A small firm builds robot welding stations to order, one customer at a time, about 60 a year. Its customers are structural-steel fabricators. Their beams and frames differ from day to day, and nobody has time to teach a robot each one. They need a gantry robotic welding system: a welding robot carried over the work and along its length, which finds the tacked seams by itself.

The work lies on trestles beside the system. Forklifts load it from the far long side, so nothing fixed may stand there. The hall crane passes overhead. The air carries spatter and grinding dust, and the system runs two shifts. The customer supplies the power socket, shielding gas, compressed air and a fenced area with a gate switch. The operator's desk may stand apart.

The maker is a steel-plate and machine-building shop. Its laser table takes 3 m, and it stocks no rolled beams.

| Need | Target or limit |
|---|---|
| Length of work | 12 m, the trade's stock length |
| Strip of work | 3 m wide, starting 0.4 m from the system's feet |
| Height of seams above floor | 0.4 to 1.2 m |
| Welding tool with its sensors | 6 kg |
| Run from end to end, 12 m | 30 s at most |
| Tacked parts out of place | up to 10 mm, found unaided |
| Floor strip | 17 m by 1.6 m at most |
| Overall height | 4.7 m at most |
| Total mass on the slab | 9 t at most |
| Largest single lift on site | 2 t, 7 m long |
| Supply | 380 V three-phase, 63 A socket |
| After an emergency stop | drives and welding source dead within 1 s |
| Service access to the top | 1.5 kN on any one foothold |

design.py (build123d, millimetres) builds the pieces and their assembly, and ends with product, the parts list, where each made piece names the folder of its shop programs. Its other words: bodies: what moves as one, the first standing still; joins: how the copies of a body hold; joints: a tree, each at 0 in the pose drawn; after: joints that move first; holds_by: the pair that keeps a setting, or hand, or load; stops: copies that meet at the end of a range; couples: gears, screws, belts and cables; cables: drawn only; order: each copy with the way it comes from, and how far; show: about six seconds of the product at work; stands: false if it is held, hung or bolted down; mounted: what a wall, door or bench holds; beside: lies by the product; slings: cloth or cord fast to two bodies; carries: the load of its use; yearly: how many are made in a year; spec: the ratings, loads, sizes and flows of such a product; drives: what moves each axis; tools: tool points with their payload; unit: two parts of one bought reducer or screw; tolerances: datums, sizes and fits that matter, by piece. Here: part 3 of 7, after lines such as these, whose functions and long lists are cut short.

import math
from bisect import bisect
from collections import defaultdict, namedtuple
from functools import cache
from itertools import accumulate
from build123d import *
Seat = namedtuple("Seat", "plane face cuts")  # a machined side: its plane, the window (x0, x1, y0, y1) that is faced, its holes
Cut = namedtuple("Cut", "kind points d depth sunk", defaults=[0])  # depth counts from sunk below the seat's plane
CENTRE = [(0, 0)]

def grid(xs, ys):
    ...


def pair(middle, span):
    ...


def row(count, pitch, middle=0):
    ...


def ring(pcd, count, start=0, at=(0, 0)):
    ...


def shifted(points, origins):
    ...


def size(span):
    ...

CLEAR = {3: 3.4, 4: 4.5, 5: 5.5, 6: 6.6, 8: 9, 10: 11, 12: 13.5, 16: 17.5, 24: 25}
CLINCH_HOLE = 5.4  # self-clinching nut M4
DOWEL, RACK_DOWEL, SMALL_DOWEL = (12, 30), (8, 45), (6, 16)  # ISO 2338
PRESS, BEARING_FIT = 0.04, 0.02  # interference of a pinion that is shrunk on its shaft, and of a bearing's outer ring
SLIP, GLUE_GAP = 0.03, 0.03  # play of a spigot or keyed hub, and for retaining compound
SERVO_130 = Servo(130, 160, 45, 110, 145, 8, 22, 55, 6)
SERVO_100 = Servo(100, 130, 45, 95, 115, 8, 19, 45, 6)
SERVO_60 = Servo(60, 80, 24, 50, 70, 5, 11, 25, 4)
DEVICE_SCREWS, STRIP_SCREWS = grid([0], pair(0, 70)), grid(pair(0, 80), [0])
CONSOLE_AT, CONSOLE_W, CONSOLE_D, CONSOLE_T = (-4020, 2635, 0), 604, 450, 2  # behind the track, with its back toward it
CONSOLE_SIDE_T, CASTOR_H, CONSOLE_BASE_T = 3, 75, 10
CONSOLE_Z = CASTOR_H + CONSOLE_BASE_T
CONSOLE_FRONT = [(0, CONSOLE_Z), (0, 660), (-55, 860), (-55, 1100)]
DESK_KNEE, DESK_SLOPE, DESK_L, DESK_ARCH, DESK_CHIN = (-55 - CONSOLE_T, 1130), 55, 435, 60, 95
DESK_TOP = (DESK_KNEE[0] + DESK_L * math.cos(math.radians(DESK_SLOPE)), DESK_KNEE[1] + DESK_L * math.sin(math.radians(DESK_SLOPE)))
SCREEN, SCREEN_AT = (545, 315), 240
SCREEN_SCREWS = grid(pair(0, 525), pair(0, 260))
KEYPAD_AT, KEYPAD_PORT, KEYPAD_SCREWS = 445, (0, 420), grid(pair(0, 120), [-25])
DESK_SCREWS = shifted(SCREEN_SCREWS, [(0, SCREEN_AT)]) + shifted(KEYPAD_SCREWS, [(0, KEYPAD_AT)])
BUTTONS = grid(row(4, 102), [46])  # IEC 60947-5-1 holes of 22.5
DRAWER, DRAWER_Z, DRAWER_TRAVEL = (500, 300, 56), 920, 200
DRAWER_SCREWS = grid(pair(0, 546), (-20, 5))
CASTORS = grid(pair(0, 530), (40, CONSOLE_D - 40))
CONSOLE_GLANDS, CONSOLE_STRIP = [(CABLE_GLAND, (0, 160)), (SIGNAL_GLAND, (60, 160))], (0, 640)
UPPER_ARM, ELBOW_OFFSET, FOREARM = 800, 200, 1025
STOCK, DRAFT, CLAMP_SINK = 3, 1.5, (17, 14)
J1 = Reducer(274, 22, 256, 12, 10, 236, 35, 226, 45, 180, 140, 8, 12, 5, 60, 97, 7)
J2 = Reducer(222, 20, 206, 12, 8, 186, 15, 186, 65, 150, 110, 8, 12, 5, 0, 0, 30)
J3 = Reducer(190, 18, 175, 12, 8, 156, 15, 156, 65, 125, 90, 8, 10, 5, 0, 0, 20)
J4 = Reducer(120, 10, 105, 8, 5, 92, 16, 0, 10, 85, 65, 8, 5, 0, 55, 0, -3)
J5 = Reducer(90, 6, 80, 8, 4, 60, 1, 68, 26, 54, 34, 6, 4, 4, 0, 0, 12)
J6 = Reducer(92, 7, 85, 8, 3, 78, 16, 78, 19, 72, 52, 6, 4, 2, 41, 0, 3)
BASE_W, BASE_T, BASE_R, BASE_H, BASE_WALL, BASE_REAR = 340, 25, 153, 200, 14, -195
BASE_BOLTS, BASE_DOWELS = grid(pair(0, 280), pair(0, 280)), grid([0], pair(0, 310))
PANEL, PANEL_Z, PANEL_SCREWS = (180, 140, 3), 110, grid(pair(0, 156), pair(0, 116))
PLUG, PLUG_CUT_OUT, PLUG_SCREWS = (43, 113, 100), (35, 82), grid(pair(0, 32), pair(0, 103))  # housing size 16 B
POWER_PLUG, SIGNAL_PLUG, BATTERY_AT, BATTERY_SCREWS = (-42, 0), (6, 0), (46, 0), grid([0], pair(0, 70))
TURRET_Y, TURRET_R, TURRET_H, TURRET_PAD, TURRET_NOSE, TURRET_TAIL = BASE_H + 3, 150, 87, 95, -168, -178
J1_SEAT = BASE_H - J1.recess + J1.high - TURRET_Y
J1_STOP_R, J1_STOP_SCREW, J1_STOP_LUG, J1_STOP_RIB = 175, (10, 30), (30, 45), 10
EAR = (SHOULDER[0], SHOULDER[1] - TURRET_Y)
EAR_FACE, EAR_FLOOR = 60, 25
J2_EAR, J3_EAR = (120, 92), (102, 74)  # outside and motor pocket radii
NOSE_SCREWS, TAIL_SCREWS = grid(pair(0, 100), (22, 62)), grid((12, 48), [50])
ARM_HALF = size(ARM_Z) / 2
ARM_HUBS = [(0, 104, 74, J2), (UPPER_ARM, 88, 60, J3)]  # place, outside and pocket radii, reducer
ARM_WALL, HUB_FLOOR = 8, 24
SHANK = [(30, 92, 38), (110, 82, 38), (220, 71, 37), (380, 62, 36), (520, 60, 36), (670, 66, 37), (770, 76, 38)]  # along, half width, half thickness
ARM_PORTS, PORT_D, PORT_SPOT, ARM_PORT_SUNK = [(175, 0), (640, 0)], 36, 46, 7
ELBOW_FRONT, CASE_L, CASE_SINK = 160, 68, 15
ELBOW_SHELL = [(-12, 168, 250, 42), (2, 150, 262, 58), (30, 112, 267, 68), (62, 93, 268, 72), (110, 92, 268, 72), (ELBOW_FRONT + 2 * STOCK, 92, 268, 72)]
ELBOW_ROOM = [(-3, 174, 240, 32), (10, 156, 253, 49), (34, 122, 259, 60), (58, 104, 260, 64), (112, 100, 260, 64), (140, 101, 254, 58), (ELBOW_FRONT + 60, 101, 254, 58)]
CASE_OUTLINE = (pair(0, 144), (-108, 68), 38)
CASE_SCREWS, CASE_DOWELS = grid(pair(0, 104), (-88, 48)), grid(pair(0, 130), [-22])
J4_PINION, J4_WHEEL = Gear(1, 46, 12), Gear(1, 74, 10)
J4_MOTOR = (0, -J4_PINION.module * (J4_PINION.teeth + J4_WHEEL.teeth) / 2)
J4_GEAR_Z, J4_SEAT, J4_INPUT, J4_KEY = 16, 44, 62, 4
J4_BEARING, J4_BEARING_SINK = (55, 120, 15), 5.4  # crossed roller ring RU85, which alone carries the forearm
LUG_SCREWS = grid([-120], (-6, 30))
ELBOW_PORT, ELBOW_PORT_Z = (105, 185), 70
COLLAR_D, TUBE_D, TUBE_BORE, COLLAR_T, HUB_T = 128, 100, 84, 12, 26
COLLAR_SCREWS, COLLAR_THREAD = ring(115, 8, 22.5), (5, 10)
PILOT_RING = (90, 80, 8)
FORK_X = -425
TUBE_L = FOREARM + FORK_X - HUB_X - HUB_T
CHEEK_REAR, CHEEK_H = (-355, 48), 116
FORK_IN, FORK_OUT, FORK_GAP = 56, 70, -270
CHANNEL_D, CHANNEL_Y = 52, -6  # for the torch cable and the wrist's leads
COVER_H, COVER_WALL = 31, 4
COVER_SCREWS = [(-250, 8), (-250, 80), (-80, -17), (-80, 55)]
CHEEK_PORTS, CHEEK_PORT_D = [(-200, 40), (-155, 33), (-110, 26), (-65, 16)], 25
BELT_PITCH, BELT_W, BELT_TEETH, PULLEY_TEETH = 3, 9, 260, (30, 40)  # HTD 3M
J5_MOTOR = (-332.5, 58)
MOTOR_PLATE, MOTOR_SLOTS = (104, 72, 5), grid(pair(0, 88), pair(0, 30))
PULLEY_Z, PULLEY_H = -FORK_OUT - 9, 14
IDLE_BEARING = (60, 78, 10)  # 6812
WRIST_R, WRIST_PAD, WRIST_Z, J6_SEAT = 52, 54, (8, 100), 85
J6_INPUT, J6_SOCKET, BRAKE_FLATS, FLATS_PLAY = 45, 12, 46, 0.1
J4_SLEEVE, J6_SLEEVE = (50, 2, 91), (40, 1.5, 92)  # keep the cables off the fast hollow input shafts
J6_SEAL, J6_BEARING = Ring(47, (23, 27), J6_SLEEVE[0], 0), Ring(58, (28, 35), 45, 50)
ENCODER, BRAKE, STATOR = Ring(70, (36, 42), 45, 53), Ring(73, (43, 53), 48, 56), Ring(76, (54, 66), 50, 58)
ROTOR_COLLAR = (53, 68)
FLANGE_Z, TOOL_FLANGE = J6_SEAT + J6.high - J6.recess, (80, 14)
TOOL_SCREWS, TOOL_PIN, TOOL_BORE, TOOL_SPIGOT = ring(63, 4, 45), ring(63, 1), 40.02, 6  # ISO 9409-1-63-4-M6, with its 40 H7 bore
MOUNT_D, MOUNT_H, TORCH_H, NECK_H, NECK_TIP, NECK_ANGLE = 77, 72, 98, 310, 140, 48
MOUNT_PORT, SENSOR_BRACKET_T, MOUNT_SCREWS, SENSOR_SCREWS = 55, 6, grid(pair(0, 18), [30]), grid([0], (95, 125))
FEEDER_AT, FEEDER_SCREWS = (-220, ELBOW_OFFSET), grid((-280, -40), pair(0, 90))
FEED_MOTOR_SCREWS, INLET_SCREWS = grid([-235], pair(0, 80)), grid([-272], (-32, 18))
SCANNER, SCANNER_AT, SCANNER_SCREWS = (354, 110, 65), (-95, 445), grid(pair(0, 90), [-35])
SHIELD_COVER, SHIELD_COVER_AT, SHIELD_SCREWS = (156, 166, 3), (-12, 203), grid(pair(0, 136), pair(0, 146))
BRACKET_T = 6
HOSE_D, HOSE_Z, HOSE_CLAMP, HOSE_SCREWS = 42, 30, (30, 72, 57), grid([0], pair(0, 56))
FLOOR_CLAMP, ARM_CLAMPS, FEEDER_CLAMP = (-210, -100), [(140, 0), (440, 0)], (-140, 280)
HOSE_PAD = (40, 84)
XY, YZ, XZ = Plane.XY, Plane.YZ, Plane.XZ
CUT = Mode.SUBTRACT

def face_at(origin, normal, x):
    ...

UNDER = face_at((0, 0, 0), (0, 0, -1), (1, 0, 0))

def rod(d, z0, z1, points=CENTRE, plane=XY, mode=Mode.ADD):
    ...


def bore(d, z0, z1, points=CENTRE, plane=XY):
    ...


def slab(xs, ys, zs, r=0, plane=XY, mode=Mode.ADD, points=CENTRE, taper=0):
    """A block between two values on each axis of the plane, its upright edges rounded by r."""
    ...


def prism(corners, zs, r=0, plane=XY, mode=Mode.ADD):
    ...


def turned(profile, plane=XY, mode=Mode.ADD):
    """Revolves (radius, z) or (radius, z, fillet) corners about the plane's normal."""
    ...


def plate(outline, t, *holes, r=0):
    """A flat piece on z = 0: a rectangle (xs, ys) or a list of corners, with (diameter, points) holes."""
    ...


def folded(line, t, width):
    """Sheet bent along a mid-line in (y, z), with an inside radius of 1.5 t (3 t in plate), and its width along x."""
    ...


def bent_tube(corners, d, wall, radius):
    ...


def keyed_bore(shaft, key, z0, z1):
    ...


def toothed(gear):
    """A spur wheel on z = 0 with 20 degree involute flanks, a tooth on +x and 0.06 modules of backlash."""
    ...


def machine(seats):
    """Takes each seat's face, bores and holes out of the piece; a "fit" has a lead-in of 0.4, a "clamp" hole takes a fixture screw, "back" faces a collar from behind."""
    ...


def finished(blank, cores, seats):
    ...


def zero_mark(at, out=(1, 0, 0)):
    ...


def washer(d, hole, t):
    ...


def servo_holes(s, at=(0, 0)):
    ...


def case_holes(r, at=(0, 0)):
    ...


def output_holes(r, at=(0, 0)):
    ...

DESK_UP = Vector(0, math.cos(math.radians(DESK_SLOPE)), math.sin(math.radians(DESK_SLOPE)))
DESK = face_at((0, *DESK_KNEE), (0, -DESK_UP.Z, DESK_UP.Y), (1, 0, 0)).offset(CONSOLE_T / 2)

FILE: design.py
DESK_LINE = [(DESK_KNEE[0], DESK_KNEE[1] - DESK_CHIN), DESK_KNEE, (DESK_TOP[0] + DESK_UP.Y * (DESK_ARCH + 5), DESK_TOP[1] + DESK_UP.Z * (DESK_ARCH + 5))]
CONSOLE_BACK = [(CONSOLE_D, CONSOLE_Z), (CONSOLE_D, DESK_TOP[1]), (DESK_TOP[0] + (1 + DESK_UP.Y) * CONSOLE_T / 2 / DESK_UP.Z, DESK_TOP[1])]


def make_console_base():
    return plate((pair(0, CONSOLE_W + 40), (-22, CONSOLE_D + 20)), CONSOLE_BASE_T, (10, CASTORS), r=8)


def make_console_side():
    front = [(y - 6, z) for y, z in CONSOLE_FRONT[:3]] + [(DESK_KNEE[0] - 4, DESK_KNEE[1] + 4), (DESK_TOP[0] - 4, DESK_TOP[1] + 4)]
    return plate([(CONSOLE_D + 4, CONSOLE_Z), (CONSOLE_D + 4, DESK_TOP[1] + 4), *front[::-1]], CONSOLE_SIDE_T)


def make_console_front():
    with BuildPart() as front:
        add(folded(CONSOLE_FRONT, CONSOLE_T, CONSOLE_W))
        slab(pair(0, DRAWER[0] + 28), pair(DRAWER_Z, DRAWER[2] + 10), (40, 70), 2, XZ, CUT)
        bore(CLINCH_HOLE, 40, 70, shifted(DRAWER_SCREWS, [(0, DRAWER_Z)]), XZ)
    return front.part


def make_console_desk():
    half, (low, knee) = CONSOLE_W / 2, (DESK_LINE[0][1], DESK_KNEE[1])
    with BuildPart() as desk:
        add(folded(DESK_LINE, CONSOLE_T, CONSOLE_W))
        with BuildSketch(DESK):  # arched top
            with BuildLine():
                ThreePointArc((-half, DESK_L + 4), (0, DESK_L + DESK_ARCH), (half, DESK_L + 4))
                Polyline((half, DESK_L + 4), (half, DESK_L + 2 * DESK_ARCH), (-half, DESK_L + 2 * DESK_ARCH), (-half, DESK_L + 4))
            make_face()
        extrude(amount=CONSOLE_T, both=True, mode=CUT)
        for side in (-1, 1):  # the chin tapers
            prism([(side * half, knee - 12), (side * half, low), (side * (half - 100), low)], (40, 70), plane=XZ, mode=CUT)
        slab(pair(0, SCREEN[0] - 44), pair(SCREEN_AT, SCREEN[1] - 24), (-CONSOLE_T, 0), 4, DESK, CUT)
        bore(22.5, -CONSOLE_T, 0, BUTTONS + [KEYPAD_PORT], DESK)
        bore(CLEAR[4], -CONSOLE_T, 0, DESK_SCREWS, DESK)
    return desk.part


def make_console_back():
    with BuildPart() as back:
        add(folded(CONSOLE_BACK, CONSOLE_T, CONSOLE_W))
        through = pair(-CONSOLE_D, CONSOLE_T)
        slab(pair(0, 500), (760, 1440), through, 10, XZ, CUT)  # service opening
        bore(CLINCH_HOLE, *through, HATCH_SCREWS, XZ)
        bore(CLEAR[4], *through, shifted(STRIP_SCREWS, [CONSOLE_STRIP]), XZ)
        for g, at in CONSOLE_GLANDS:
            bore(g.thread + 0.5, *through, [at], XZ)
    return back.part


HATCH_SCREWS = grid(pair(0, 530), row(3, 300, 1100))


def make_console_hatch():
    return plate((pair(0, 560), (735, 1465)), CONSOLE_T, (CLEAR[4], HATCH_SCREWS), r=6)


def make_panel_computer():
    w, h = SCREEN
    with BuildPart() as screen:
        slab(pair(0, w), pair(0, h), (0, 10), 12)
        slab(pair(0, w - 46), pair(0, h - 26), (-45, 0), 5)
        slab(pair(0, w - 60), pair(0, h - 44), (9, 10), mode=CUT)
        bore(4, 0, 8, SCREEN_SCREWS)
    return screen.part


def make_keypad():
    with BuildPart() as pad:
        slab(pair(0, 170), pair(0, 76), (0, 22), 8)
        slab(pair(0, 12), pair(0, 11), (22, 24), points=grid(row(9, 16), row(4, 15)))
        bore(4, 0, 8, KEYPAD_SCREWS)
    return pad.part


def make_drawer_frame():
    """The keyboard drawer's runners, with a flange for the console's front; the tray's lugs run in closed slots."""
    w, d, h = DRAWER
    with BuildPart() as frame:
        slab(pair(0, w + 24), (0, d - 20), (-h / 2 - 3, 16))
        slab(pair(0, w + 64), (-3, 0), (-h / 2 - 3, 16))
        slab(pair(0, w + 0.4), (-3, d), (-h / 2 - 0.2, 16), mode=CUT)
        slab(pair(0, w + 16), (d - 70 - DRAWER_TRAVEL, d - 30), (-8.2, 8.2), mode=CUT)
        bore(CLEAR[4], 0, 3, DRAWER_SCREWS, XZ)
    return frame.part


def make_drawer():
    w, d, h = DRAWER
    with BuildPart() as tray:
        slab(pair(0, w), (-30, d - 30), pair(0, h))
        slab(pair(0, w - 4), (-28, d - 32), (2 - h / 2, h / 2), mode=CUT)
        slab(pair(0, w + 20), (-42, -30), pair(0, h + 24))
        slab(pair(0, 96), (-48, -42), (-6, 14))  # grip
        slab((0, 7), (d - 70, d - 30), (-8, 8), points=[(w / 2, 0), (-w / 2 - 7, 0)])
    return tray.part


def make_castor():
    with BuildPart() as castor:
        rod(10, 0, 15)
        rod(44, -14, 0)
        for side in (-14, 11):
            prism([(-18, -10), (18, -10), (24, -56), (6, -56)], (side, side + 3), plane=YZ)
        rod(8, -14, 14, [(15, 25 - CASTOR_H)], YZ)
        rod(50, -10, 10, [(15, 25 - CASTOR_H)], YZ)
    return castor.part


# ---------------------------------------------------------------- arm castings, each parted on z = 0 unless it says otherwise

SLOPE = math.tan(math.radians(DRAFT))


def section(x, y0, y1, half, fullness):
    """A drafted, rounded outline across x: y0 to y1 wide on the parting, half high to each side; fullness 2 is an ellipse."""
    middle, wide, lean, edges = (y0 + y1) / 2, (y1 - y0) / 2, SLOPE * half, []
    for high in (half, -half):
        turns = [k * math.pi / 400 for k in range(401)]
        rise = [math.sin(t) ** (2 / fullness) if 0 < k < 400 else 0 for k, t in enumerate(turns)]
        fine = [Vector(x, middle + (wide - lean * r) * math.copysign(abs(math.cos(t)) ** (2 / fullness), math.cos(t)), high * r) for t, r in zip(turns, rise)]
        run = [0, *accumulate((b - a).length for a, b in zip(fine, fine[1:]))]
        spots = [(bisect(run, s := run[-1] * k / 16) - 1, s) for k in range(1, 16)]
        points = [fine[0], *(fine[i] + (fine[i + 1] - fine[i]) * ((s - run[i]) / (run[i + 1] - run[i])) for i, s in spots), fine[-1]]
        ways = [Vector(0, -lean, way * high).normalized() * (run[-1] / 16) for way in (1, -1)]
        edges.append(Edge.make_spline(points, ways, parameters=list(range(17)), scale=False))
    return Wire(edges)


def flowing(rows, count=20):
    """A smooth body along x through rows of section(), taken at even steps on curves that never overshoot them."""
    steps = [math.hypot(b[0] - a[0], max(abs(v - u) for u, v in zip(a[1:4], b[1:4]))) for a, b in zip(rows, rows[1:])]
    rates = [[(v - u) / h for u, v in zip(a, b)] for a, b, h in zip(rows, rows[1:], steps)]
    slopes = [rates[0], *([2 * p * q / (p + q) if p * q > 0 else 0 for p, q in zip(a, b)] for a, b in zip(rates, rates[1:])), rates[-1]]
    wires = []
    for i in range(count):
        s, k = i * sum(steps) / (count - 1), 0
        while k < len(steps) - 1 and s > steps[k]:
            s, k = s - steps[k], k + 1
        t, h = s / steps[k], steps[k]
        ends = zip(rows[k], rows[k + 1], slopes[k], slopes[k + 1])
        wires.append(section(*[(1 + 2 * t) * (1 - t) ** 2 * a + t * (1 - t) ** 2 * h * p + t * t * (3 - 2 * t) * b + t * t * (t - 1) * h * q for a, b, p, q in ends]))
    return Solid.make_loft(wires)


def end_draft(low, high, reach, plane):
    """Trims the ends along the plane's x to two flats each, which fall away from the parting along its y."""
    lean = SLOPE * reach
    prism([(low, 0), (low + lean, -reach), (high - lean, -reach), (high, 0), (high - lean, reach), (low + lean, reach)], pair(0, 800), plane=plane, mode=Mode.INTERSECT)


def around(radius, at=(0, 0)):
    return (*pair(at[0], 2 * radius), *pair(at[1], 2 * radius))


# Base: z runs from the mounting face toward the turret; parted at the mounting face
BASE_PANEL = face_at((BASE_REAR, 0, PANEL_Z), (-1, 0, SLOPE), (0, -1, 0))
BASE_DECK = BASE_H - 24
BARREL_LEAN = SLOPE * (BASE_H + STOCK - BASE_T) / (BASE_H + STOCK - BASE_T - 8)
CLIP_SEATS = [  # spare threads for cable clips, each shut by a screw
    Seat(face_at((0, 105, -STOCK), (0, 1, SLOPE), (-1, 0, 0)), None, [Cut("tap", grid([172], (45, 170)), 6, 10)]),
    Seat(Plane(Rot(0, 0, 20) * face_at((0, BASE_R, BASE_T + 8), (0, 1, BARREL_LEAN), (-1, 0, 0)).location), None, [Cut("tap", [(0, 154)], 6, 10)]),
]
BASE_SEATS = [
    Seat(UNDER, (BASE_REAR - 10, BASE_W / 2, *pair(0, BASE_W + 4)), [Cut("spot", output_holes(J1), 22, 3, BASE_DECK - 3), Cut("ream", BASE_DOWELS, 12, 18)]),
    Seat(XY.offset(BASE_H), (BASE_REAR, *around(BASE_R)[1:]), [
        Cut("fit", CENTRE, J1.out, J1.recess), Cut("pocket", CENTRE, J1.bore + 4, 24, J1.recess), Cut("spot", BASE_BOLTS, 30, 3, BASE_H - BASE_T - 3)]),
    Seat(XY.offset(BASE_H), None, [Cut("drill", output_holes(J1), CLEAR[12], 22, J1.recess), Cut("drill", BASE_BOLTS, CLEAR[16], BASE_T, BASE_H - BASE_T)]),
    Seat(BASE_PANEL, None, [Cut("tap", PANEL_SCREWS, 6, 9)]),
    *CLIP_SEATS,
    zero_mark((0, 4 - BASE_R, BASE_H - 8), (0, -1, 0)),
]


@cache
def base_casting():
    r, top = BASE_R, BASE_H + STOCK
    with BuildPart() as base:
        slab(pair(0, BASE_W), pair(0, BASE_W), (-STOCK, BASE_T + 2), 28, taper=DRAFT)
        turned([(0, 0), (r + 9, 0), (r + 8, BASE_T), (r, BASE_T + 8, 12), (r - SLOPE * (top - BASE_T), top), (0, top)])
        slab((BASE_REAR - SLOPE * (PANEL_Z + STOCK), -80), pair(0, 210), (-STOCK, BASE_H - 10), 14, taper=DRAFT)
        slab((BASE_REAR + 5, BASE_WALL - r), pair(0, J1_STOP_RIB), (BASE_H - 10, top), 3, taper=DRAFT)  # rib for J1's stop
    return base.part


@cache
def base_cores():
    inside = BASE_R - BASE_WALL
    with BuildPart() as core:
        turned([(0, -70), (inside - 2, -70), (inside + 2, -STOCK), (inside - 5, BASE_DECK - 2, 10), (0, BASE_DECK - 2)])
        slab((BASE_REAR + 12, -70), pair(0, 182), (-STOCK, BASE_DECK - 4), 14, taper=2)
        slab(pair(0, 134), pair(0, 118), (-30, 0), 12, BASE_PANEL)  # window for the plugs
    return [core.part]


def make_arm_base():
    return finished(base_casting(), base_cores(), BASE_SEATS)


def make_connector_panel():
    (w, h, t), plugs = PANEL, [POWER_PLUG, SIGNAL_PLUG]
    with BuildPart() as sheet:
        slab(pair(0, w), pair(0, h), (0, t), 8)
        slab(pair(0, PLUG_CUT_OUT[0]), pair(0, PLUG_CUT_OUT[1]), (0, t), 2, mode=CUT, points=plugs)
        bore(CLEAR[6], 0, t, PANEL_SCREWS)
        bore(CLEAR[4], 0, t, shifted(PLUG_SCREWS, plugs) + shifted(BATTERY_SCREWS, [BATTERY_AT]))
    return sheet.part


def heavy_plug(gland_d):
    w, h, high = PLUG
    with BuildPart() as plug:
        slab(pair(0, w), pair(0, h), (0, 8), 4)
        slab(pair(0, w), pair(0, h - 20), (8, 28), 4)
        slab(pair(0, w - 1), pair(0, h - 21), (28, high - 20), 8, taper=3)
        rod(gland_d, high - 20, high)
        slab(pair(0, PLUG_CUT_OUT[0] - 1), pair(0, PLUG_CUT_OUT[1] - 4), (-14, 0), 2)
        bore(4, 0, 8, PLUG_SCREWS)
    return plug.part


def make_harness_plug():
    return heavy_plug(34)


def make_signal_plug():
    return heavy_plug(28)


def make_encoder_battery():
    with BuildPart() as pack:
        slab(pair(0, 36), pair(0, 84), (0, 24), 4)
        bore(4, 0, 8, BATTERY_SCREWS)
    return pack.part


def make_arm_grommet():
    r = PORT_D / 2
    with BuildPart() as bush:
        turned([(r - 4, -7, 2), (r + 0.3, -7), (r + 0.3, 0), (r + 4, 0), (r + 4, 3), (r - 4, 3, 2)])
    return bush.part


def make_cheek_plug():
    """Keeps spatter, dust and fingers out of the rooms under the fork's covers"""
    r, deep = CHEEK_PORT_D / 2, FORK_OUT - FORK_IN - 2
    with BuildPart() as plug:
        turned([(0, -deep), (r - 0.7, -deep), (r + 0.3, 2 - deep), (r + 0.3, 0), (r + 2, 0), (r + 2, 2), (0, 2)])
    return plug.part


def make_hose_clamp():
    """The hose runs along x."""
    length, w, high = HOSE_CLAMP
    with BuildPart() as clamp:
        slab(pair(0, length), pair(0, w), (0, high), 5)
        bore(HOSE_D, *pair(0, length), [(0, HOSE_Z)], YZ)
        bore(CLEAR[6], 0, high, HOSE_SCREWS)
    return clamp.part


def ear_core(at, radius):
    """The motor's pocket in a shoulder or elbow ear, with its print below the parting."""
    with BuildPart() as core:
        turned([(0, -40), (radius - 2, -40), (radius + 1, 0), (radius, EAR_FLOOR - STOCK, 3), (0, EAR_FLOOR - STOCK)], Plane((*at, 0)))
    return core.part


def ear_seats(at, face, pocket, r, s, *more):
    """The reducer's seat on one side of an ear and the motor's on the other."""
    wall = EAR_FACE - r.back - EAR_FLOOR
    return [
        Seat(XY.offset(EAR_FACE), face, [Cut("fit", [at], r.pilot, r.back), Cut("pocket", [at], s.shaft + 18, wall, r.back), Cut("tap", case_holes(r, at), r.screw, 17), *more]),
        Seat(face_at((*at, 0), (0, 0, -1), (1, 0, 0)), None, [
            Cut("pocket", CENTRE, 2 * pocket - 6, STOCK + 1, EAR_FLOOR - STOCK - 1), Cut("fit", CENTRE, s.pilot, 4, EAR_FLOOR), Cut("tap", servo_holes(s), s.screw, 14, EAR_FLOOR)]),
    ]


# Turret: origin on J1 at the rim of its skirt
J1_PLANE = face_at((0, 0, 0), (0, -1, 0), (-1, 0, 0))
J1_STOP_AT = [(-J1_STOP_R, 0)]
J1_MOTOR = face_at((0, TURRET_PAD, -J1.offset), (0, 1, 0), (-1, 0, 0))
NOSE = face_at((0, 0, TURRET_NOSE), (0, 0, -1), (-1, 0, 0))
TAIL = face_at((TURRET_TAIL, 0, 0), (-1, 0, SLOPE), (SLOPE, 0, 1))
TURRET_SEATS = [
    Seat(J1_PLANE, (-J1_STOP_R - J1_STOP_LUG[0] / 2 - 5, -TURRET_TAIL + 8, -TURRET_R - 5, -TURRET_NOSE + 5), [
        Cut("pocket", CENTRE, J1.od + 4, J1_SEAT), Cut("fit", CENTRE, J1.pilot, J1.back, J1_SEAT),
        Cut("pocket", CENTRE, J1.bore - 10, 32, J1_SEAT + J1.back), Cut("pocket", [(0, J1.offset)], 38, 24, J1_SEAT + J1.back),
        Cut("tap", case_holes(J1), J1.screw, 20, J1_SEAT), Cut("tap", J1_STOP_AT, J1_STOP_SCREW[0], J1_STOP_SCREW[1] + 2)]),
    Seat(J1_MOTOR, None, [Cut("window", [(0, -10)], (170, 156, 10), 8, -8), Cut("fit", CENTRE, SERVO_130.pilot, 4), Cut("tap", servo_holes(SERVO_130), 8, 14)]),
    *ear_seats(EAR, (25, EAR[0] + 125, 112, EAR[1] + 125), J2_EAR[1], J2, SERVO_130),
    Seat(J1_PLANE, None, [Cut("drill", case_holes(J1)[7:], CLEAR[6], TURRET_PAD - 30, 30)]),  # run on through, for the fixture's screws
    Seat(NOSE, None, [Cut("tap", NOSE_SCREWS, 8, 14)]),
    Seat(TAIL, None, [Cut("tap", TAIL_SCREWS, 6, 12)]),
    zero_mark((0, 8, TURRET_R), (0, 0, 1)),
    zero_mark((EAR[0] + J2_EAR[0] - 1, EAR[1], EAR_FACE - 8)),
]


@cache
def turret_casting():
    with BuildPart() as turret:
        turned([(0, 4 * STOCK), (TURRET_R, 4 * STOCK), (TURRET_R, -TURRET_H - 5, 16), (0, -TURRET_H - 5)], J1_PLANE)
        end_draft(-5.5, TURRET_H + 4, TURRET_R + 1, YZ)
        slab((-78, 78), (-5.5, TURRET_PAD + 7), (0, -TURRET_NOSE), 10, NOSE.offset(TURRET_NOSE), taper=DRAFT)  # nose for the J1 motor
        slab((TURRET_TAIL, -120), (20, 76), (0, 60), 8, taper=DRAFT)  # tail for the cable guard
        half, high = J1_STOP_LUG[0] / 2, J1_STOP_LUG[1]
        with BuildSketch() as lug:  # for J1's stop screw
            with Locations((J1_STOP_R + half, -5.5)):
                RectangleRounded(4 * half, high + 5.5, 4, align=(Align.MAX, Align.MIN))
        extrude(amount=half, both=True, taper=DRAFT)
        with BuildSketch() as ear:
            with Locations(EAR):
                Circle(J2_EAR[0])
            Polygon((36, 60), (160, 30), (EAR[0] + 98, EAR[1] - 66), (EAR[0] - 118, EAR[1] + 10), align=None)
        extrude(amount=EAR_FACE + STOCK, taper=DRAFT)
    return turret.part

def turret_cores():
    outer, inner = J1.od / 2 + 2 - STOCK, J1.pilot / 2 - STOCK
    with BuildPart() as cup:
        turned([(0, 85), (outer, 60), (outer, STOCK + 1 - J1_SEAT), (inner, STOCK - J1_SEAT), (inner, 2 * STOCK - J1_SEAT - J1.back), (0, STOCK - J1_SEAT - J1.back)], J1_PLANE)
    return [cup.part, ear_core(EAR, J2_EAR[1])]


def make_turret():
    return finished(turret_casting(), turret_cores(), TURRET_SEATS)


CABLE_GUARD_LINE = [(-85, -35), (-85, 1.5), (85, 1.5), (85, -35)]
CABLE_GUARD_H, CABLE_GUARD_Y = 160, 90


def make_cable_guard():
    with BuildPart() as guard:
        add(folded(CABLE_GUARD_LINE, 3, CABLE_GUARD_H))
        bore(CLEAR[6], 0, 3, [(y - CABLE_GUARD_Y, -x) for x, y in TAIL_SCREWS])
    return guard.part


SCANNER_HOLES = [(-x, y) for x, y in shifted(SCANNER_SCREWS, [SCANNER_AT])]


def make_scanner_bracket():
    """Shields the J1 motor and hangs the scanner below it."""
    with BuildPart() as bracket:
        prism([(-95, 5), (165, 5), (175, 430), (35, 430), (35, 290), (-95, 290)], (0, BRACKET_T), 10)
        slab((-6, 6), (110, 360), (0, BRACKET_T), 5, mode=CUT, points=grid((95, 130), [0]))
        slab(pair(0, SHIELD_COVER[0] - 44), pair(0, SHIELD_COVER[1] - 44), (0, BRACKET_T), 10, mode=CUT, points=[SHIELD_COVER_AT])
        bore(6, 0, BRACKET_T, shifted(SHIELD_SCREWS, [SHIELD_COVER_AT]))
        bore(CLEAR[8], 0, BRACKET_T, NOSE_SCREWS)
        bore(CLEAR[6], 0, BRACKET_T, SCANNER_HOLES)
    return bracket.part


def make_scanner_bracket_cover():
    w, h, t = SHIELD_COVER
    return plate((pair(0, w), pair(0, h)), t, (CLEAR[6], SHIELD_SCREWS), r=8)


def make_scanner():
    """Its back lies on z = 0; the two cameras look along y."""
    w, h, d = SCANNER
    with BuildPart() as case:
        outline = [(w / 2, -h / 2), (w / 2, 10), (w / 2 - 25, h / 2), (w / 2 - 85, h / 2), (w / 2 - 100, h / 2 - 22)]
        prism(outline + [(-x, y) for x, y in outline[::-1]], (-d, 0), 8)
        chamfer(case.faces().sort_by(Axis.Z)[0].edges(), 4)
        bore(38, -h / 2, 5 - h / 2, grid(pair(0, w - 110), [-d / 2]), XZ)
        bore(6, -12, 0, SCANNER_SCREWS)
    return case.part


# Upper arm: x from J2 to J3, the reducers on the -z side, hatches on the +z side
ARM_INNER = face_at((0, 0, -ARM_HALF), (0, 0, -1), (1, 0, 0))


def hatch_holes(x, outer, pocket):
    return ring(outer + pocket - 6, 6, 30, (x, 0))


UPPER_ARM_SEATS = [
    *[Seat(ARM_INNER, around(outer, (x, 0)), [
        Cut("fit", [(x, 0)], r.out, r.recess), Cut("drill", output_holes(r, (x, 0)), CLEAR[r.out_screw], HUB_FLOOR - r.recess + 3, r.recess)]) for x, outer, pocket, r in ARM_HUBS],
    Seat(ARM_INNER, None, [Cut("pocket", ARM_PORTS, PORT_SPOT, ARM_PORT_SUNK), Cut("pocket", ARM_PORTS, PORT_D, 23, ARM_PORT_SUNK)]),
    *[Seat(XY.offset(ARM_HALF), around(outer, (x, 0)), [
        Cut("spot", output_holes(r, (x, 0)), 22, 3, 2 * ARM_HALF - HUB_FLOOR - 3), Cut("tap", hatch_holes(x, outer, pocket), 4, 8)]) for x, outer, pocket, r in ARM_HUBS],
    *[Seat(XY.offset(ARM_HALF), (*pair(at[0], HOSE_PAD[0]), *pair(0, HOSE_PAD[1] + 4)), [Cut("tap", shifted(HOSE_SCREWS, [at]), 6, 10)]) for at in ARM_CLAMPS],
    Seat(ARM_INNER.offset(STOCK), None, [Cut("clamp", shifted(ring(44, 3), [(0, 0), (UPPER_ARM, 0)]), CLEAR[6], HUB_FLOOR + 2 * STOCK)]),
    *[zero_mark((x, -outer, -30), (0, -1, 0)) for x, outer, pocket, r in ARM_HUBS],
]


@cache
def upper_arm_casting():
    top = ARM_HALF + STOCK
    with BuildPart() as arm:
        add(flowing([(x, -w, w, t, 5) for x, w, t in SHANK]))
        for x, outer, pocket, r in ARM_HUBS:
            turned([(0, -top), (outer - SLOPE * top, -top, 6), (outer, 0), (outer - SLOPE * top, top, 6), (0, top)], Plane((x, 0, 0)))
        slab(pair(0, HOSE_PAD[0]), pair(0, HOSE_PAD[1]), (20, top), 8, points=ARM_CLAMPS, taper=DRAFT)
    return arm.part


@cache
def upper_arm_cores():
    floor, waist = HUB_FLOOR + 1.5 - ARM_HALF, min(w for x, w, t in SHANK) - ARM_WALL
    with BuildPart() as core:
        add(flowing([(x, -waist, waist, t - ARM_WALL, 4) if 150 < x < 700 else (x, -46, 46, 13, 4) for x, w, t in SHANK]))
        for x, outer, pocket, r in ARM_HUBS:
            turned([(0, floor), (pocket, floor, 5), (pocket + 1, 0), (pocket - 1.5, ARM_HALF + 40), (0, ARM_HALF + 40)], Plane((x, 0, 0)))
    return [core.part]


def make_upper_arm():
    return finished(upper_arm_casting(), upper_arm_cores(), UPPER_ARM_SEATS)


def hub_hatch(outer, pocket):
    with BuildPart() as hatch:
        rod(2 * outer - 16, 0, 2)
        bore(CLEAR[4], 0, 2, hatch_holes(0, outer, pocket))
    return hatch.part


def make_shoulder_hatch():
    return hub_hatch(*ARM_HUBS[0][1:3])


def make_elbow_hatch():
    return hub_hatch(*ARM_HUBS[1][1:3])


# Elbow: origin on J3; the shell below the ear holds the J4 motor
ELBOW_FACE = face_at((ELBOW_FRONT, ELBOW_OFFSET, 0), (1, 0, 0), (0, 0, -1))
ELBOW_SEATS = [
    *ear_seats((0, 0), (-145, 165, -120, 104), J3_EAR[1], J3, SERVO_100, Cut("tap", LUG_SCREWS, 8, 16),
               Cut("pocket", [ELBOW_PORT], PORT_SPOT, 4, EAR_FACE - ELBOW_PORT_Z - 4), Cut("pocket", [ELBOW_PORT], PORT_D, 18, EAR_FACE - ELBOW_PORT_Z)),
    Seat(ELBOW_FACE, (-76, 76, -112, 72), [Cut("tap", CASE_SCREWS, 6, 14), Cut("ream", CASE_DOWELS, SMALL_DOWEL[0], 10)]),
    Seat(XY.offset(EAR_FACE + STOCK), None, [Cut("clamp", [(92, 66), (-112, 12)], CLEAR[6], EAR_FACE + STOCK)]),
    zero_mark((J3_EAR[0] - 1, 0, EAR_FACE - 8)),
]


@cache
def elbow_casting():
    with BuildPart() as elbow:
        add(flowing([(*r, 5) for r in ELBOW_SHELL]))
        end_draft(ELBOW_SHELL[0][0] + 0.5, ELBOW_SHELL[-1][0] - 1, 90, XZ)
        with BuildSketch() as ear:
            Circle(J3_EAR[0])
            Polygon((-45, 85), (95, 25), (140, 112), (12, 165), align=None)
            with Locations((-110, 12)):
                RectangleRounded(52, 68, 14)
            with Locations((-30, -98)):
                RectangleRounded(50, 36, 10)
        extrude(amount=EAR_FACE + STOCK, taper=DRAFT)
    return elbow.part


@cache
def elbow_cores():
    with BuildPart() as room:
        add(flowing([(*r, 4.5 if r[0] < 120 else 2.7) for r in ELBOW_ROOM]))
        rod(40, -55, 20, [(ELBOW_OFFSET, 0)], YZ)  # the torch cable's way in
    return [room.part, ear_core((0, 0), J3_EAR[1])]


def make_elbow():
    return finished(elbow_casting(), elbow_cores(), ELBOW_SEATS)


GEAR_CASE_SEATS = [
    Seat(XY.offset(CASE_L), (-76, 76, -112, 72), [
        Cut("fit", CENTRE, J4.od, CASE_L - J4_SEAT), Cut("pocket", CENTRE, J4.pilot + 1, J4_SEAT - 14, CASE_L - J4_SEAT), Cut("tap", case_holes(J4), J4.screw, 12, CASE_L - J4_SEAT),
        Cut("spot", CASE_SCREWS, 11, CASE_SINK), Cut("drill", CASE_SCREWS, CLEAR[6], CASE_L - CASE_SINK, CASE_SINK)]),
    Seat(face_at((0, 0, 0), (0, 0, -1), (-1, 0, 0)), (-76, 76, -112, 72), [
        Cut("fit", [J4_MOTOR], SERVO_60.pilot, 28), Cut("pocket", CENTRE, J4_SLEEVE[0] + 2, 15), Cut("tap", servo_holes(SERVO_60, J4_MOTOR), 5, 10),
        Cut("ream", CASE_DOWELS, SMALL_DOWEL[0], 10)]),
    zero_mark((0, CASE_OUTLINE[1][1], CASE_L - 8), (0, 1, 0)),
]


def make_gear_case():
    with BuildPart() as case:
        slab(*CASE_OUTLINE[:2], (0, CASE_L), CASE_OUTLINE[2])
        machine(GEAR_CASE_SEATS)
    return case.part


def make_j4_pinion():
    with BuildPart() as gear:
        add(toothed(J4_PINION))
        keyed_bore(SERVO_60.shaft + GLUE_GAP, SERVO_60.key, 0, J4_PINION.width)
    return gear.part


def make_j4_wheel():
    with BuildPart() as gear:
        add(toothed(J4_WHEEL))
        keyed_bore(J4_INPUT + GLUE_GAP, J4_KEY, 0, J4_WHEEL.width)
    return gear.part


def make_feeder_bracket():
    outline = [(-104, -24), (-104, 50), (-215, 150), (-215, 240), (-120, 240), (-120, 320), (-230, 320), (-275, 265), (-520, 265), (-520, 125), (-250, 110), (-135, -24)]
    return plate(outline, BRACKET_T, (CLEAR[8], LUG_SCREWS), (CLEAR[6], shifted(FEEDER_SCREWS, [FEEDER_AT])), (6, shifted(HOSE_SCREWS, [FEEDER_CLAMP])), r=8)


def make_wire_feeder():
    """Four-roll feeder on the forearm's axis, with its outlet at the origin."""
    with BuildPart() as case:
        slab((-205, 0), (-78, 78), (-55, EAR_FACE), 12)
        slab((-310, -205), (-60, 60), (35, EAR_FACE))
        slab((-170, -22), (-50, 45), (-55, -35), 8, mode=CUT)
        rod(38, -52, -35, grid((-125, -68), (-22, 18)))
        rod(38, 0, 60, plane=YZ)
        bore(6, EAR_FACE - 12, EAR_FACE, FEEDER_SCREWS)
        bore(CLEAR[5], 35, EAR_FACE, FEED_MOTOR_SCREWS)
        bore(10, 45, EAR_FACE, FEED_MOTOR_SCREWS)
    return case.part


def make_wire_feeder_motor():
    with BuildPart() as motor:
        slab((-300, -205), (-62, 70), (-30, 35), 8)
        rod(72, -225, -70, [(-250, -2)], XZ)
        bore(5, 23, 35, FEED_MOTOR_SCREWS)
        bore(5, -30, -18, INLET_SCREWS)
    return motor.part


def make_wire_feeder_inlet():
    with BuildPart() as block:
        slab((-325, -215), (-42, 28), (-55, -30), 4)
        rod(22, -70, -55, grid((-300, -245), (-22, 8)))
        rod(18, -355, -325, grid((-22, 8), [-43]), YZ)
        bore(CLEAR[5], -55, -30, INLET_SCREWS)
        bore(10, -55, -40, INLET_SCREWS)
    return block.part


# Forearm: hub, tube and fork, centred on one another by pilot rings
HUB_SPIGOT, HUB_BORE = ((J4_BEARING[0] - SLIP) / 2, 8), J4_SLEEVE[0] + GLUE_GAP
HUB_OUTSIDE = [(HUB_SPIGOT[0] - 0.5, -HUB_SPIGOT[1]), (HUB_SPIGOT[0], 0.5 - HUB_SPIGOT[1]), (HUB_SPIGOT[0], 0), (J4.out / 2 - 1, 0), (J4.out / 2 - 1, 1), (COLLAR_D / 2, 1), (COLLAR_D / 2, HUB_T)]
HUB_FRONT = [(PILOT_RING[0] / 2 + 0.5, HUB_T), (PILOT_RING[0] / 2, HUB_T - 0.5), (PILOT_RING[0] / 2, HUB_T - 4), (HUB_BORE / 2, HUB_T - 4)]
HUB_SEATS = [
    Seat(XY.offset(HUB_T), None, [Cut("drill", output_holes(J4), CLEAR[J4.out_screw], HUB_T - 4, 4), Cut("tap", COLLAR_SCREWS, *COLLAR_THREAD)]),
    zero_mark((0, COLLAR_D / 2, 8), (0, 1, 0)),
]


def make_forearm_hub():
    with BuildPart() as hub:
        turned([*HUB_OUTSIDE, *HUB_FRONT, (HUB_BORE / 2, -HUB_SPIGOT[1])])
        machine(HUB_SEATS)
    return hub.part


def mouth_radius(wall):
    return wall - 0.5


def cable_sleeve(d, wall, length):
    with BuildPart() as sleeve:
        turned([(d / 2, 0), (d / 2, length), (d / 2 - wall, length, mouth_radius(wall)), (d / 2 - wall, 0, mouth_radius(wall))])
    return sleeve.part


def make_j4_cable_sleeve():
    return cable_sleeve(*J4_SLEEVE)


def make_j6_cable_sleeve():
    return cable_sleeve(*J6_SLEEVE)


def make_pilot_ring():
    outer, inner, high = PILOT_RING
    with BuildPart() as piece:
        rod(outer - 0.05, 0, high - 0.2)
        chamfer(piece.edges().filter_by(GeomType.CIRCLE), 0.5)
        bore(inner, 0, high)
    return piece.part


TUBE_ENDS = [face_at((0, 0, 0), (-1, 0, 0), (0, 0, 1)), face_at((TUBE_L, 0, 0), (1, 0, 0), (0, 0, -1))]
COLLAR_CUTS = [Cut("fit", CENTRE, PILOT_RING[0], 4), Cut("back", CENTRE, TUBE_D + 5, 5, COLLAR_T), Cut("drill", COLLAR_SCREWS, CLEAR[5], COLLAR_T)]
TUBE_SEATS = [Seat(end, around(COLLAR_D / 2 + 2), COLLAR_CUTS) for end in TUBE_ENDS]


@cache
def forearm_tube_casting():
    with BuildPart() as piece:
        rod(COLLAR_D, -2 * STOCK, COLLAR_T + 2 * STOCK, plane=YZ)
        end_draft(-STOCK - 1, COLLAR_T + STOCK + 1, COLLAR_D, XZ)
        turned([(0, COLLAR_T), (TUBE_D / 2 + 2, COLLAR_T), (TUBE_D / 2 + 2, COLLAR_T + 8), (TUBE_D / 2, COLLAR_T + 16), (TUBE_D / 2, TUBE_L / 2), (0, TUBE_L / 2)], YZ)
        mirror(about=YZ.offset(TUBE_L / 2))
    return piece.part


def forearm_tube_cores():
    with BuildPart() as core:
        turned([(0, -66), (TUBE_BORE / 2, -60), (TUBE_BORE / 2, TUBE_L + 60), (0, TUBE_L + 66)], YZ)
    return [core.part]


def make_forearm_tube():
    return finished(forearm_tube_casting(), forearm_tube_cores(), TUBE_SEATS)


def cheek(inset, zs, taper=DRAFT, mode=Mode.ADD):
    """The fork's side outline, which sweeps up from the motor below the forearm's axis to the wrist's centre."""
    x, y = CHEEK_REAR
    with BuildSketch(XY.offset(zs[0])) as outline:
        with BuildLine(mode=Mode.PRIVATE) as spine:
            ThreePointArc(CHEEK_REAR, (x / 2, 0.75 * y), (0, 0))
        SlotArc(spine.edge(), CHEEK_H - 2 * inset)
    face = outline.face()
    extrude(face if face.normal_at().Z * size(zs) > 0 else -face, amount=abs(size(zs)), taper=taper, mode=mode)


def across(points):
    return [(x, -y) for x, y in points]


FORK_ROOT = face_at((FORK_X, 0, 0), (-1, 0, 0), (0, 0, 1))
FORK_DRIVE = face_at((0, 0, -FORK_OUT), (0, 0, -1), (1, 0, 0))
FORK_SEATS = [
    Seat(FORK_DRIVE, (-416, 60, -108, 60), [
        Cut("fit", CENTRE, J5.body, FORK_OUT - FORK_IN + 1), Cut("tap", case_holes(J5) + across(COVER_SCREWS + shifted(MOTOR_SLOTS, [J5_MOTOR])), 4, 11)]),
    Seat(XY.offset(FORK_OUT), (-416, 60, -60, 108), [
        Cut("fit", CENTRE, IDLE_BEARING[1] - BEARING_FIT, IDLE_BEARING[2]), Cut("pocket", CENTRE, IDLE_BEARING[1] - 4, 6, IDLE_BEARING[2]),
        Cut("tap", COVER_SCREWS, 4, 11)]),
    Seat(FORK_ROOT, around(COLLAR_D / 2 + 2), [Cut("fit", CENTRE, PILOT_RING[0], 4), Cut("tap", COLLAR_SCREWS, *COLLAR_THREAD)]),
    Seat(XY.offset(FORK_OUT), None, [Cut("drill", CHEEK_PORTS, CHEEK_PORT_D, 2 * FORK_OUT)]),
    zero_mark((CHEEK_H / 2 - 1, 0, (FORK_IN + FORK_OUT) / 2)),
]


@cache
def fork_casting():
    r = COLLAR_D / 2
    with BuildPart() as fork:
        for side in (-1, 1):
            cheek(0, (0, side * (FORK_OUT + STOCK)))
        turned([(0, 2 * STOCK), (r, 2 * STOCK), (r, -22, 8), (r - 22, -62, 20), (24, -80), (0, -82)], FORK_ROOT)
        end_draft(FORK_X - STOCK - 1, CHEEK_H, CHEEK_H, XZ)
    return fork.part


@cache
def fork_cores():
    r, end = CHANNEL_D / 2, FORK_X - FORK_GAP - 10
    with BuildPart() as gap:
        slab((FORK_GAP, 110), pair(0, 2 * FORK_IN), (-140, 90), 24, XZ)
        turned([(0, 54), (r, 50), (r, end), (0, end)], Plane(FORK_ROOT.location * Pos(0, CHANNEL_Y)))
    with BuildPart() as pocket:
        for plane in (XY, UNDER):
            slab(pair(J5_MOTOR[0], 74), pair(plane.y_dir.Y * J5_MOTOR[1], 68), (0, FORK_OUT + 30), 8, plane, taper=DRAFT)
    return [gap.part, pocket.part]


def make_fork():
    return finished(fork_casting(), fork_cores(), FORK_SEATS)


def cover_seats(side):
    """For the cover whose hollow looks toward -z (side 1), or for its mirror image."""
    return [Seat(face_at((0, 0, side * COVER_H), (0, 0, side), (1, 0, 0)), None, [Cut("drill", [(x, side * y) for x, y in COVER_SCREWS], CLEAR[4], COVER_H)])]


def cover_form(side, inset, high):
    with BuildPart() as form:
        cheek(inset, (0, side * high), 3)
        fillet(form.faces().sort_by(Axis.Z, reverse=side < 0)[-1].edges(), 12 - inset)
    return form.part


def cover_casting(side):
    return cover_form(side, 2, COVER_H)


def cover_cores(side):
    with BuildPart() as core:
        add(cover_form(side, 2 + COVER_WALL, COVER_H - COVER_WALL))
        for x, y in COVER_SCREWS:
            turned([(0, 0), (5, 0), (6, side * COVER_H), (0, side * COVER_H)], Plane((x, y, 0)), CUT)
        cheek(2 + COVER_WALL, (0, -side * 30), 3)
    return [core.part]


def make_cable_cover():
    return finished(cover_casting(1), cover_cores(1), cover_seats(1))


def make_belt_cover():
    return finished(cover_casting(-1), cover_cores(-1), cover_seats(-1))


def make_j5_motor_plate():
    w, h, t = MOTOR_PLATE
    with BuildPart() as piece:
        slab(pair(0, w), pair(0, h), (0, t), 18)
        bore(SERVO_60.pilot + 0.4, 0, t)
        bore(5, 0, t, servo_holes(SERVO_60))
        with BuildSketch():
            with Locations(*MOTOR_SLOTS):
                SlotOverall(8, CLEAR[4])
        extrude(amount=t, mode=CUT)
    return piece.part


def pulley_radius(teeth):
    return teeth * BELT_PITCH / (2 * math.pi) - 0.38


def pulley(teeth, shaft, key):
    r = pulley_radius(teeth)
    with BuildPart() as wheel:
        rod(2 * r, 0, PULLEY_H)
        bore(1.8, 0, PULLEY_H, ring(2 * r - 0.6, teeth))
        rod(2 * r + 4, 0, 2)
        rod(2 * r + 4, PULLEY_H - 2, PULLEY_H)
        keyed_bore(shaft + GLUE_GAP, key, 0, PULLEY_H)
    return wheel.part


def make_motor_pulley():
    return pulley(PULLEY_TEETH[0], SERVO_60.shaft, SERVO_60.key)


def make_wrist_pulley():
    return pulley(PULLEY_TEETH[1], 10, 3)


def make_timing_belt():
    """Round the wrist's pulley at the origin and the motor's on +x; its teeth aren't drawn."""
    span, (small, large) = math.hypot(*J5_MOTOR), map(pulley_radius, PULLEY_TEETH)
    lean = math.degrees(math.acos((large - small) / span))
    with BuildPart() as belt:
        with BuildSketch():
            for back, mode in ((1.2, Mode.ADD), (0, CUT)):
                a, b = [[Vector(x, 0) + Vector(r + back, 0).rotate(Axis.Z, t) for t in (lean, far, -lean)] for x, r, far in ((0, large, 180), (span, small, 0))]
                with BuildLine():
                    ThreePointArc(*a)
                    Line(a[2], b[2])
                    ThreePointArc(*b[::-1])
                    Line(b[0], a[0])
                make_face(mode=mode)
        extrude(amount=BELT_W / 2, both=True)
    return belt.part


# Wrist: z along J6, y along J5; parted on x = 0
WRIST_DRIVE = face_at((0, -WRIST_PAD, 0), (0, -1, 0), (1, 0, 0))
WRIST_IDLE = face_at((0, WRIST_PAD, 0), (0, 1, 0), (1, 0, 0))
WRIST_WEB, LEAD_WAY, LEAD_WAY_D = 14, 38, 12
TRUNNION_SEAT, TRUNNION_SPIGOT, TRUNNION_SCREWS = 43, 3, ring(51, 4, 45)
WRIST_STEPS = [  # diameter and floor, from the top down
    ("pocket", J6.od + 2, J6_SEAT), ("fit", J6.pilot, STATOR.z[1] + 1), *[("fit", part.od, part.z[0]) for part in (STATOR, BRAKE, ENCODER, J6_BEARING)],
    ("pocket", J6_BEARING.od - 4, J6_SEAL.z[1]), ("fit", J6_SEAL.od, J6_SEAL.z[0])]
WRIST_SEATS = [
    Seat(XY.offset(WRIST_Z[1]), around(WRIST_R + 2), [
        Cut("spot", [(0, LEAD_WAY)], LEAD_WAY_D, WRIST_Z[1] - 15),
        *[Cut(kind, CENTRE, d, top - floor, WRIST_Z[1] - top) for (kind, d, floor), top in zip(WRIST_STEPS, [WRIST_Z[1], *(step[2] for step in WRIST_STEPS)])],
        Cut("tap", case_holes(J6), J6.screw, 8, WRIST_Z[1] - J6_SEAT)]),
    Seat(WRIST_IDLE, around(40), [Cut("spot", CENTRE, TRUNNION_SEAT - 1, 2 * WRIST_PAD - WRIST_WEB), Cut("fit", CENTRE, TRUNNION_SEAT, TRUNNION_SPIGOT + 1), Cut("tap", TRUNNION_SCREWS, 4, 11)]),
    Seat(WRIST_DRIVE, around(40), [Cut("fit", CENTRE, J5.out, J5.recess), Cut("drill", output_holes(J5), CLEAR[4], WRIST_WEB - J5.recess, J5.recess)]),
    Seat(UNDER.offset(37), None, [Cut("window", CENTRE, (110, 44, 10), 37 + 4), Cut("spot", CENTRE, J6_SLEEVE[0] + 2, J6_SEAL.z[0] - 3, 37 + 4)]),
    zero_mark((36, WRIST_PAD - 8, 0)),
    zero_mark((-WRIST_R, 0, WRIST_Z[1] - 20), (-1, 0, 0)),
]


@cache
def wrist_casting():
    pad, (low, high) = WRIST_PAD + STOCK, WRIST_Z
    with BuildPart() as wrist:
        turned([(0, -pad - 2), (36, -pad - 2, 4), (36, pad + 2, 4), (0, pad + 2)], face_at((0, 0, 0), (0, 1, 0), (0, 0, 1)))
        turned([(0, low - 6), (WRIST_R - 11, low, 10), (WRIST_R, low + 40, 40), (WRIST_R, high + STOCK + 2, 5), (0, high + STOCK + 2)], face_at((0, 0, 0), (0, 0, 1), (0, 1, 0)))
        end_draft(-pad - 1, pad + 1, 2 * WRIST_R, Plane.YX)
        end_draft(-WRIST_R, high + STOCK + 1, 2 * WRIST_R, Plane.ZX)
    return wrist.part


def wrist_cores():
    r = ENCODER.od / 2 - STOCK
    with BuildPart() as core:
        turned([(0, J6_SEAL.z[0]), (J6_SEAL.od / 2 - STOCK, J6_SEAL.z[0] + STOCK), (r, ENCODER.z[0] + 2 * STOCK, 4), (r, WRIST_Z[1] + 60), (0, WRIST_Z[1] + 65)], face_at((0, 0, 0), (0, 0, 1), (0, 1, 0)))
    return [core.part]


def make_wrist():
    return finished(wrist_casting(), wrist_cores(), WRIST_SEATS)


TRUNNION_L, TRUNNION_BORE = FORK_OUT - WRIST_PAD, 30
SPIGOT_R, JOURNAL_R = (TRUNNION_SEAT - SLIP) / 2, (IDLE_BEARING[0] - GLUE_GAP) / 2  # the J5 reducer locates the wrist, and the compound sets where the journal then stands
TRUNNION = [(SPIGOT_R - 0.5, -TRUNNION_SPIGOT), (SPIGOT_R, 0.5 - TRUNNION_SPIGOT), (SPIGOT_R, 0), (JOURNAL_R - 0.5, 0), (JOURNAL_R, 0.5), (JOURNAL_R, TRUNNION_L)]
TRUNNION_SEATS, TRUNNION_MOUTH = [Seat(XY.offset(TRUNNION_L), None, [Cut("drill", TRUNNION_SCREWS, CLEAR[4], TRUNNION_L)])], 2


def make_trunnion():
    with BuildPart() as piece:
        turned([(TRUNNION_BORE / 2, -TRUNNION_SPIGOT, TRUNNION_MOUTH), *TRUNNION, (TRUNNION_BORE / 2, TRUNNION_L, TRUNNION_MOUTH)])
        machine(TRUNNION_SEATS)
    return piece.part


def make_idle_bearing_inner():
    return washer(IDLE_BEARING[0] + 7, IDLE_BEARING[0], IDLE_BEARING[2])


def make_idle_bearing_outer():
    return washer(IDLE_BEARING[1], IDLE_BEARING[0] + 7.1, IDLE_BEARING[2])


# The rotor shaft stands in the wrist's coordinates. Each ring on it is pushed up to a shoulder; the brake's hub sits on two flats.
ROTOR_STEPS = [(part.seat - GLUE_GAP, part.z[1]) for part in (ENCODER, BRAKE, STATOR)] + [ROTOR_COLLAR]
ROTOR_OUTSIDE = [(ROTOR_STEPS[0][0] / 2 - 0.5, J6_BEARING.z[0])]
ROTOR_OUTSIDE += [(d / 2, z) for (d, top), low in zip(ROTOR_STEPS, [J6_BEARING.z[0] + 0.5, *(step[1] for step in ROTOR_STEPS)]) for z in (low, top)]
ROTOR_SEATS = [Seat(UNDER.offset(-J6_BEARING.z[0]), None, [Cut("window", grid([0], pair(0, BRAKE_FLATS - FLATS_PLAY + 24)), (50, 24, 10), BRAKE.z[1] - ENCODER.z[1], ENCODER.z[1] - J6_BEARING.z[0])])]


def make_j6_rotor_shaft():
    top = ROTOR_COLLAR[1]
    with BuildPart() as shaft:
        turned([(J6.bore / 2, J6_BEARING.z[0]), *ROTOR_OUTSIDE, (J6.bore / 2, top)])
        bore(J6_INPUT + GLUE_GAP, top - J6_SOCKET, top)
        machine(ROTOR_SEATS)
    return shaft.part


def fixed_ring(part, gap=1):
    return washer(part.od - GLUE_GAP, part.moving + gap, size(part.z))


def turning_ring(part):
    return washer(part.moving, part.seat, size(part.z))


def make_j6_stator():
    return fixed_ring(STATOR)


def make_j6_rotor():
    return turning_ring(STATOR)


def make_j6_brake():
    return fixed_ring(BRAKE)


def make_j6_brake_hub():
    with BuildPart() as hub:
        add(turning_ring(BRAKE))
        slab(pair(0, 16), pair(0, 2), (0, size(BRAKE.z)), points=grid([0], pair(0, BRAKE_FLATS + GLUE_GAP + 2)))
    return hub.part


def make_j6_encoder():
    return fixed_ring(ENCODER)


def make_j6_encoder_ring():
    return turning_ring(ENCODER)


def make_j6_bearing_outer():
    return fixed_ring(J6_BEARING, 0.1)


def make_j6_bearing_inner():
    return turning_ring(J6_BEARING)


def make_j6_seal():
    return washer(J6_SEAL.od + 0.2, J6_SEAL.seat, size(J6_SEAL.z))


def make_j6_lead_seal():
    return washer(LEAD_WAY_D + 0.6, 8, 8)


TOOL_FLANGE_SEATS = [
    Seat(XY.offset(TOOL_FLANGE[1]), None, [Cut("spot", output_holes(J6), 8, 7), Cut("drill", output_holes(J6), CLEAR[4], 5, 7), Cut("ream", TOOL_PIN, SMALL_DOWEL[0], 9)]),
    Seat(XY.offset(TOOL_FLANGE[1]), None, [Cut("drill", TOOL_SCREWS, 6, TOOL_FLANGE[1])]),
    zero_mark((-TOOL_FLANGE[0] / 2, 0, 8), (-1, 0, 0)),
]


def make_tool_flange():
    d, t = TOOL_FLANGE
    with BuildPart() as flange:
        rod(d, 0, t)
        bore(TOOL_BORE, 0, t)
        chamfer(flange.edges().filter_by(GeomType.CIRCLE), 0.5)
        bore(J6.out, 0, J6.recess)
        machine(TOOL_FLANGE_SEATS)
    return flange.part


MOUNT_SIDE = face_at((-MOUNT_D / 2, 0, 0), (-1, 0, 0), (0, -1, 0))
NECK_END = Vector(NECK_TIP * math.sin(math.radians(NECK_ANGLE)), 0, MOUNT_H + TORCH_H + NECK_H + NECK_TIP * math.cos(math.radians(NECK_ANGLE)))


def make_collision_mount():
    with BuildPart() as mount:
        rod(MOUNT_D, 0, MOUNT_H)
        slab((-15, 15), (18, 60), (-10, 0), plane=MOUNT_SIDE)
        rod(TOOL_BORE - 2 * SLIP, 1 - TOOL_SPIGOT, 0)
        bore(11, 8, MOUNT_H, TOOL_SCREWS)
        bore(CLEAR[6], 0, 8, TOOL_SCREWS)
        bore(SMALL_DOWEL[0] + SLIP, 0, 9, TOOL_PIN)
        bore(36, -TOOL_SPIGOT, MOUNT_H)
        slab(pair(0, 18), (MOUNT_PORT - 25, MOUNT_PORT + 9), (-MOUNT_D / 2, 0), 8, XZ, CUT)
        bore(5, -10, 0, MOUNT_SCREWS, MOUNT_SIDE)
    return mount.part


def make_torch_body():
    top = MOUNT_H + TORCH_H
    with BuildPart() as torch:
        turned([(0, MOUNT_H), (22, MOUNT_H), (22, MOUNT_H + 35), (30, MOUNT_H + 45), (30, top, 10), (0, top)])
    return torch.part


def make_torch_neck():
    knee = Vector(0, 0, MOUNT_H + TORCH_H + NECK_H)
    with BuildPart() as neck:
        add(bent_tube([(0, 0, MOUNT_H + TORCH_H), knee, NECK_END], 18, 7, 60))
        turned([(8, -75), (12, -75), (12, -15), (9.5, 2), (8, 2)], Plane(NECK_END, z_dir=NECK_END - knee))  # gas nozzle
    return neck.part


def make_sensor_bracket():
    return plate(((-18, 18), (20, 136)), SENSOR_BRACKET_T, (CLEAR[5], MOUNT_SCREWS + SENSOR_SCREWS), r=4)


def make_seam_sensor():
    """Line-laser camera; its mounting face lies on z = 0 and it looks along y, as the torch does."""
    with BuildPart() as sensor:
        slab((-30, 30), (48, 140), (0, 85), 6)
        prism([(-8, 138), (-8, 215), (-25, 235), (-140, 235), (-160, 205), (-160, 138)], (-36, 36), 8, face_at((0, 0, 0), (1, 0, 0), (0, 0, -1)))
        slab((-22, 22), (40, 125), (-236, -232), 5, XZ, CUT)
        bore(5, 0, 10, SENSOR_SCREWS)
    return sensor.part


# ---------------------------------------------------------------- where each copy goes, in the order of assembly

PLACES, BODIES, JOINS = defaultdict(list), defaultdict(list), []
UP, DOWN, LEFT, RIGHT, FRONT, BACK = (0, 0, 1), (0, 0, -1), (-1, 0, 0), (1, 0, 0), (0, -1, 0), (0, 1, 0)
HERE, FLIP, SPIN = Location(), Rot(180, 0, 0), Rot(0, 0, 180)
TO_RIGHT, TO_FRONT = YZ.location, XZ.location
TO_LEFT, TO_BACK = SPIN * TO_RIGHT, SPIN * TO_FRONT


def heading(frame, way=UP):
    return (frame * Pos(*way)).position - frame.position


def spots(frame, points, z=0, turn=HERE):
    return [frame * Pos(x, y, z) * turn for x, y in points]


def numbers(vector):
    return [round(v, 5) + 0 for v in vector]


def join(how, copies, *others):
    JOINS.extend([a, b, how] for a in copies for group in others for b in group)
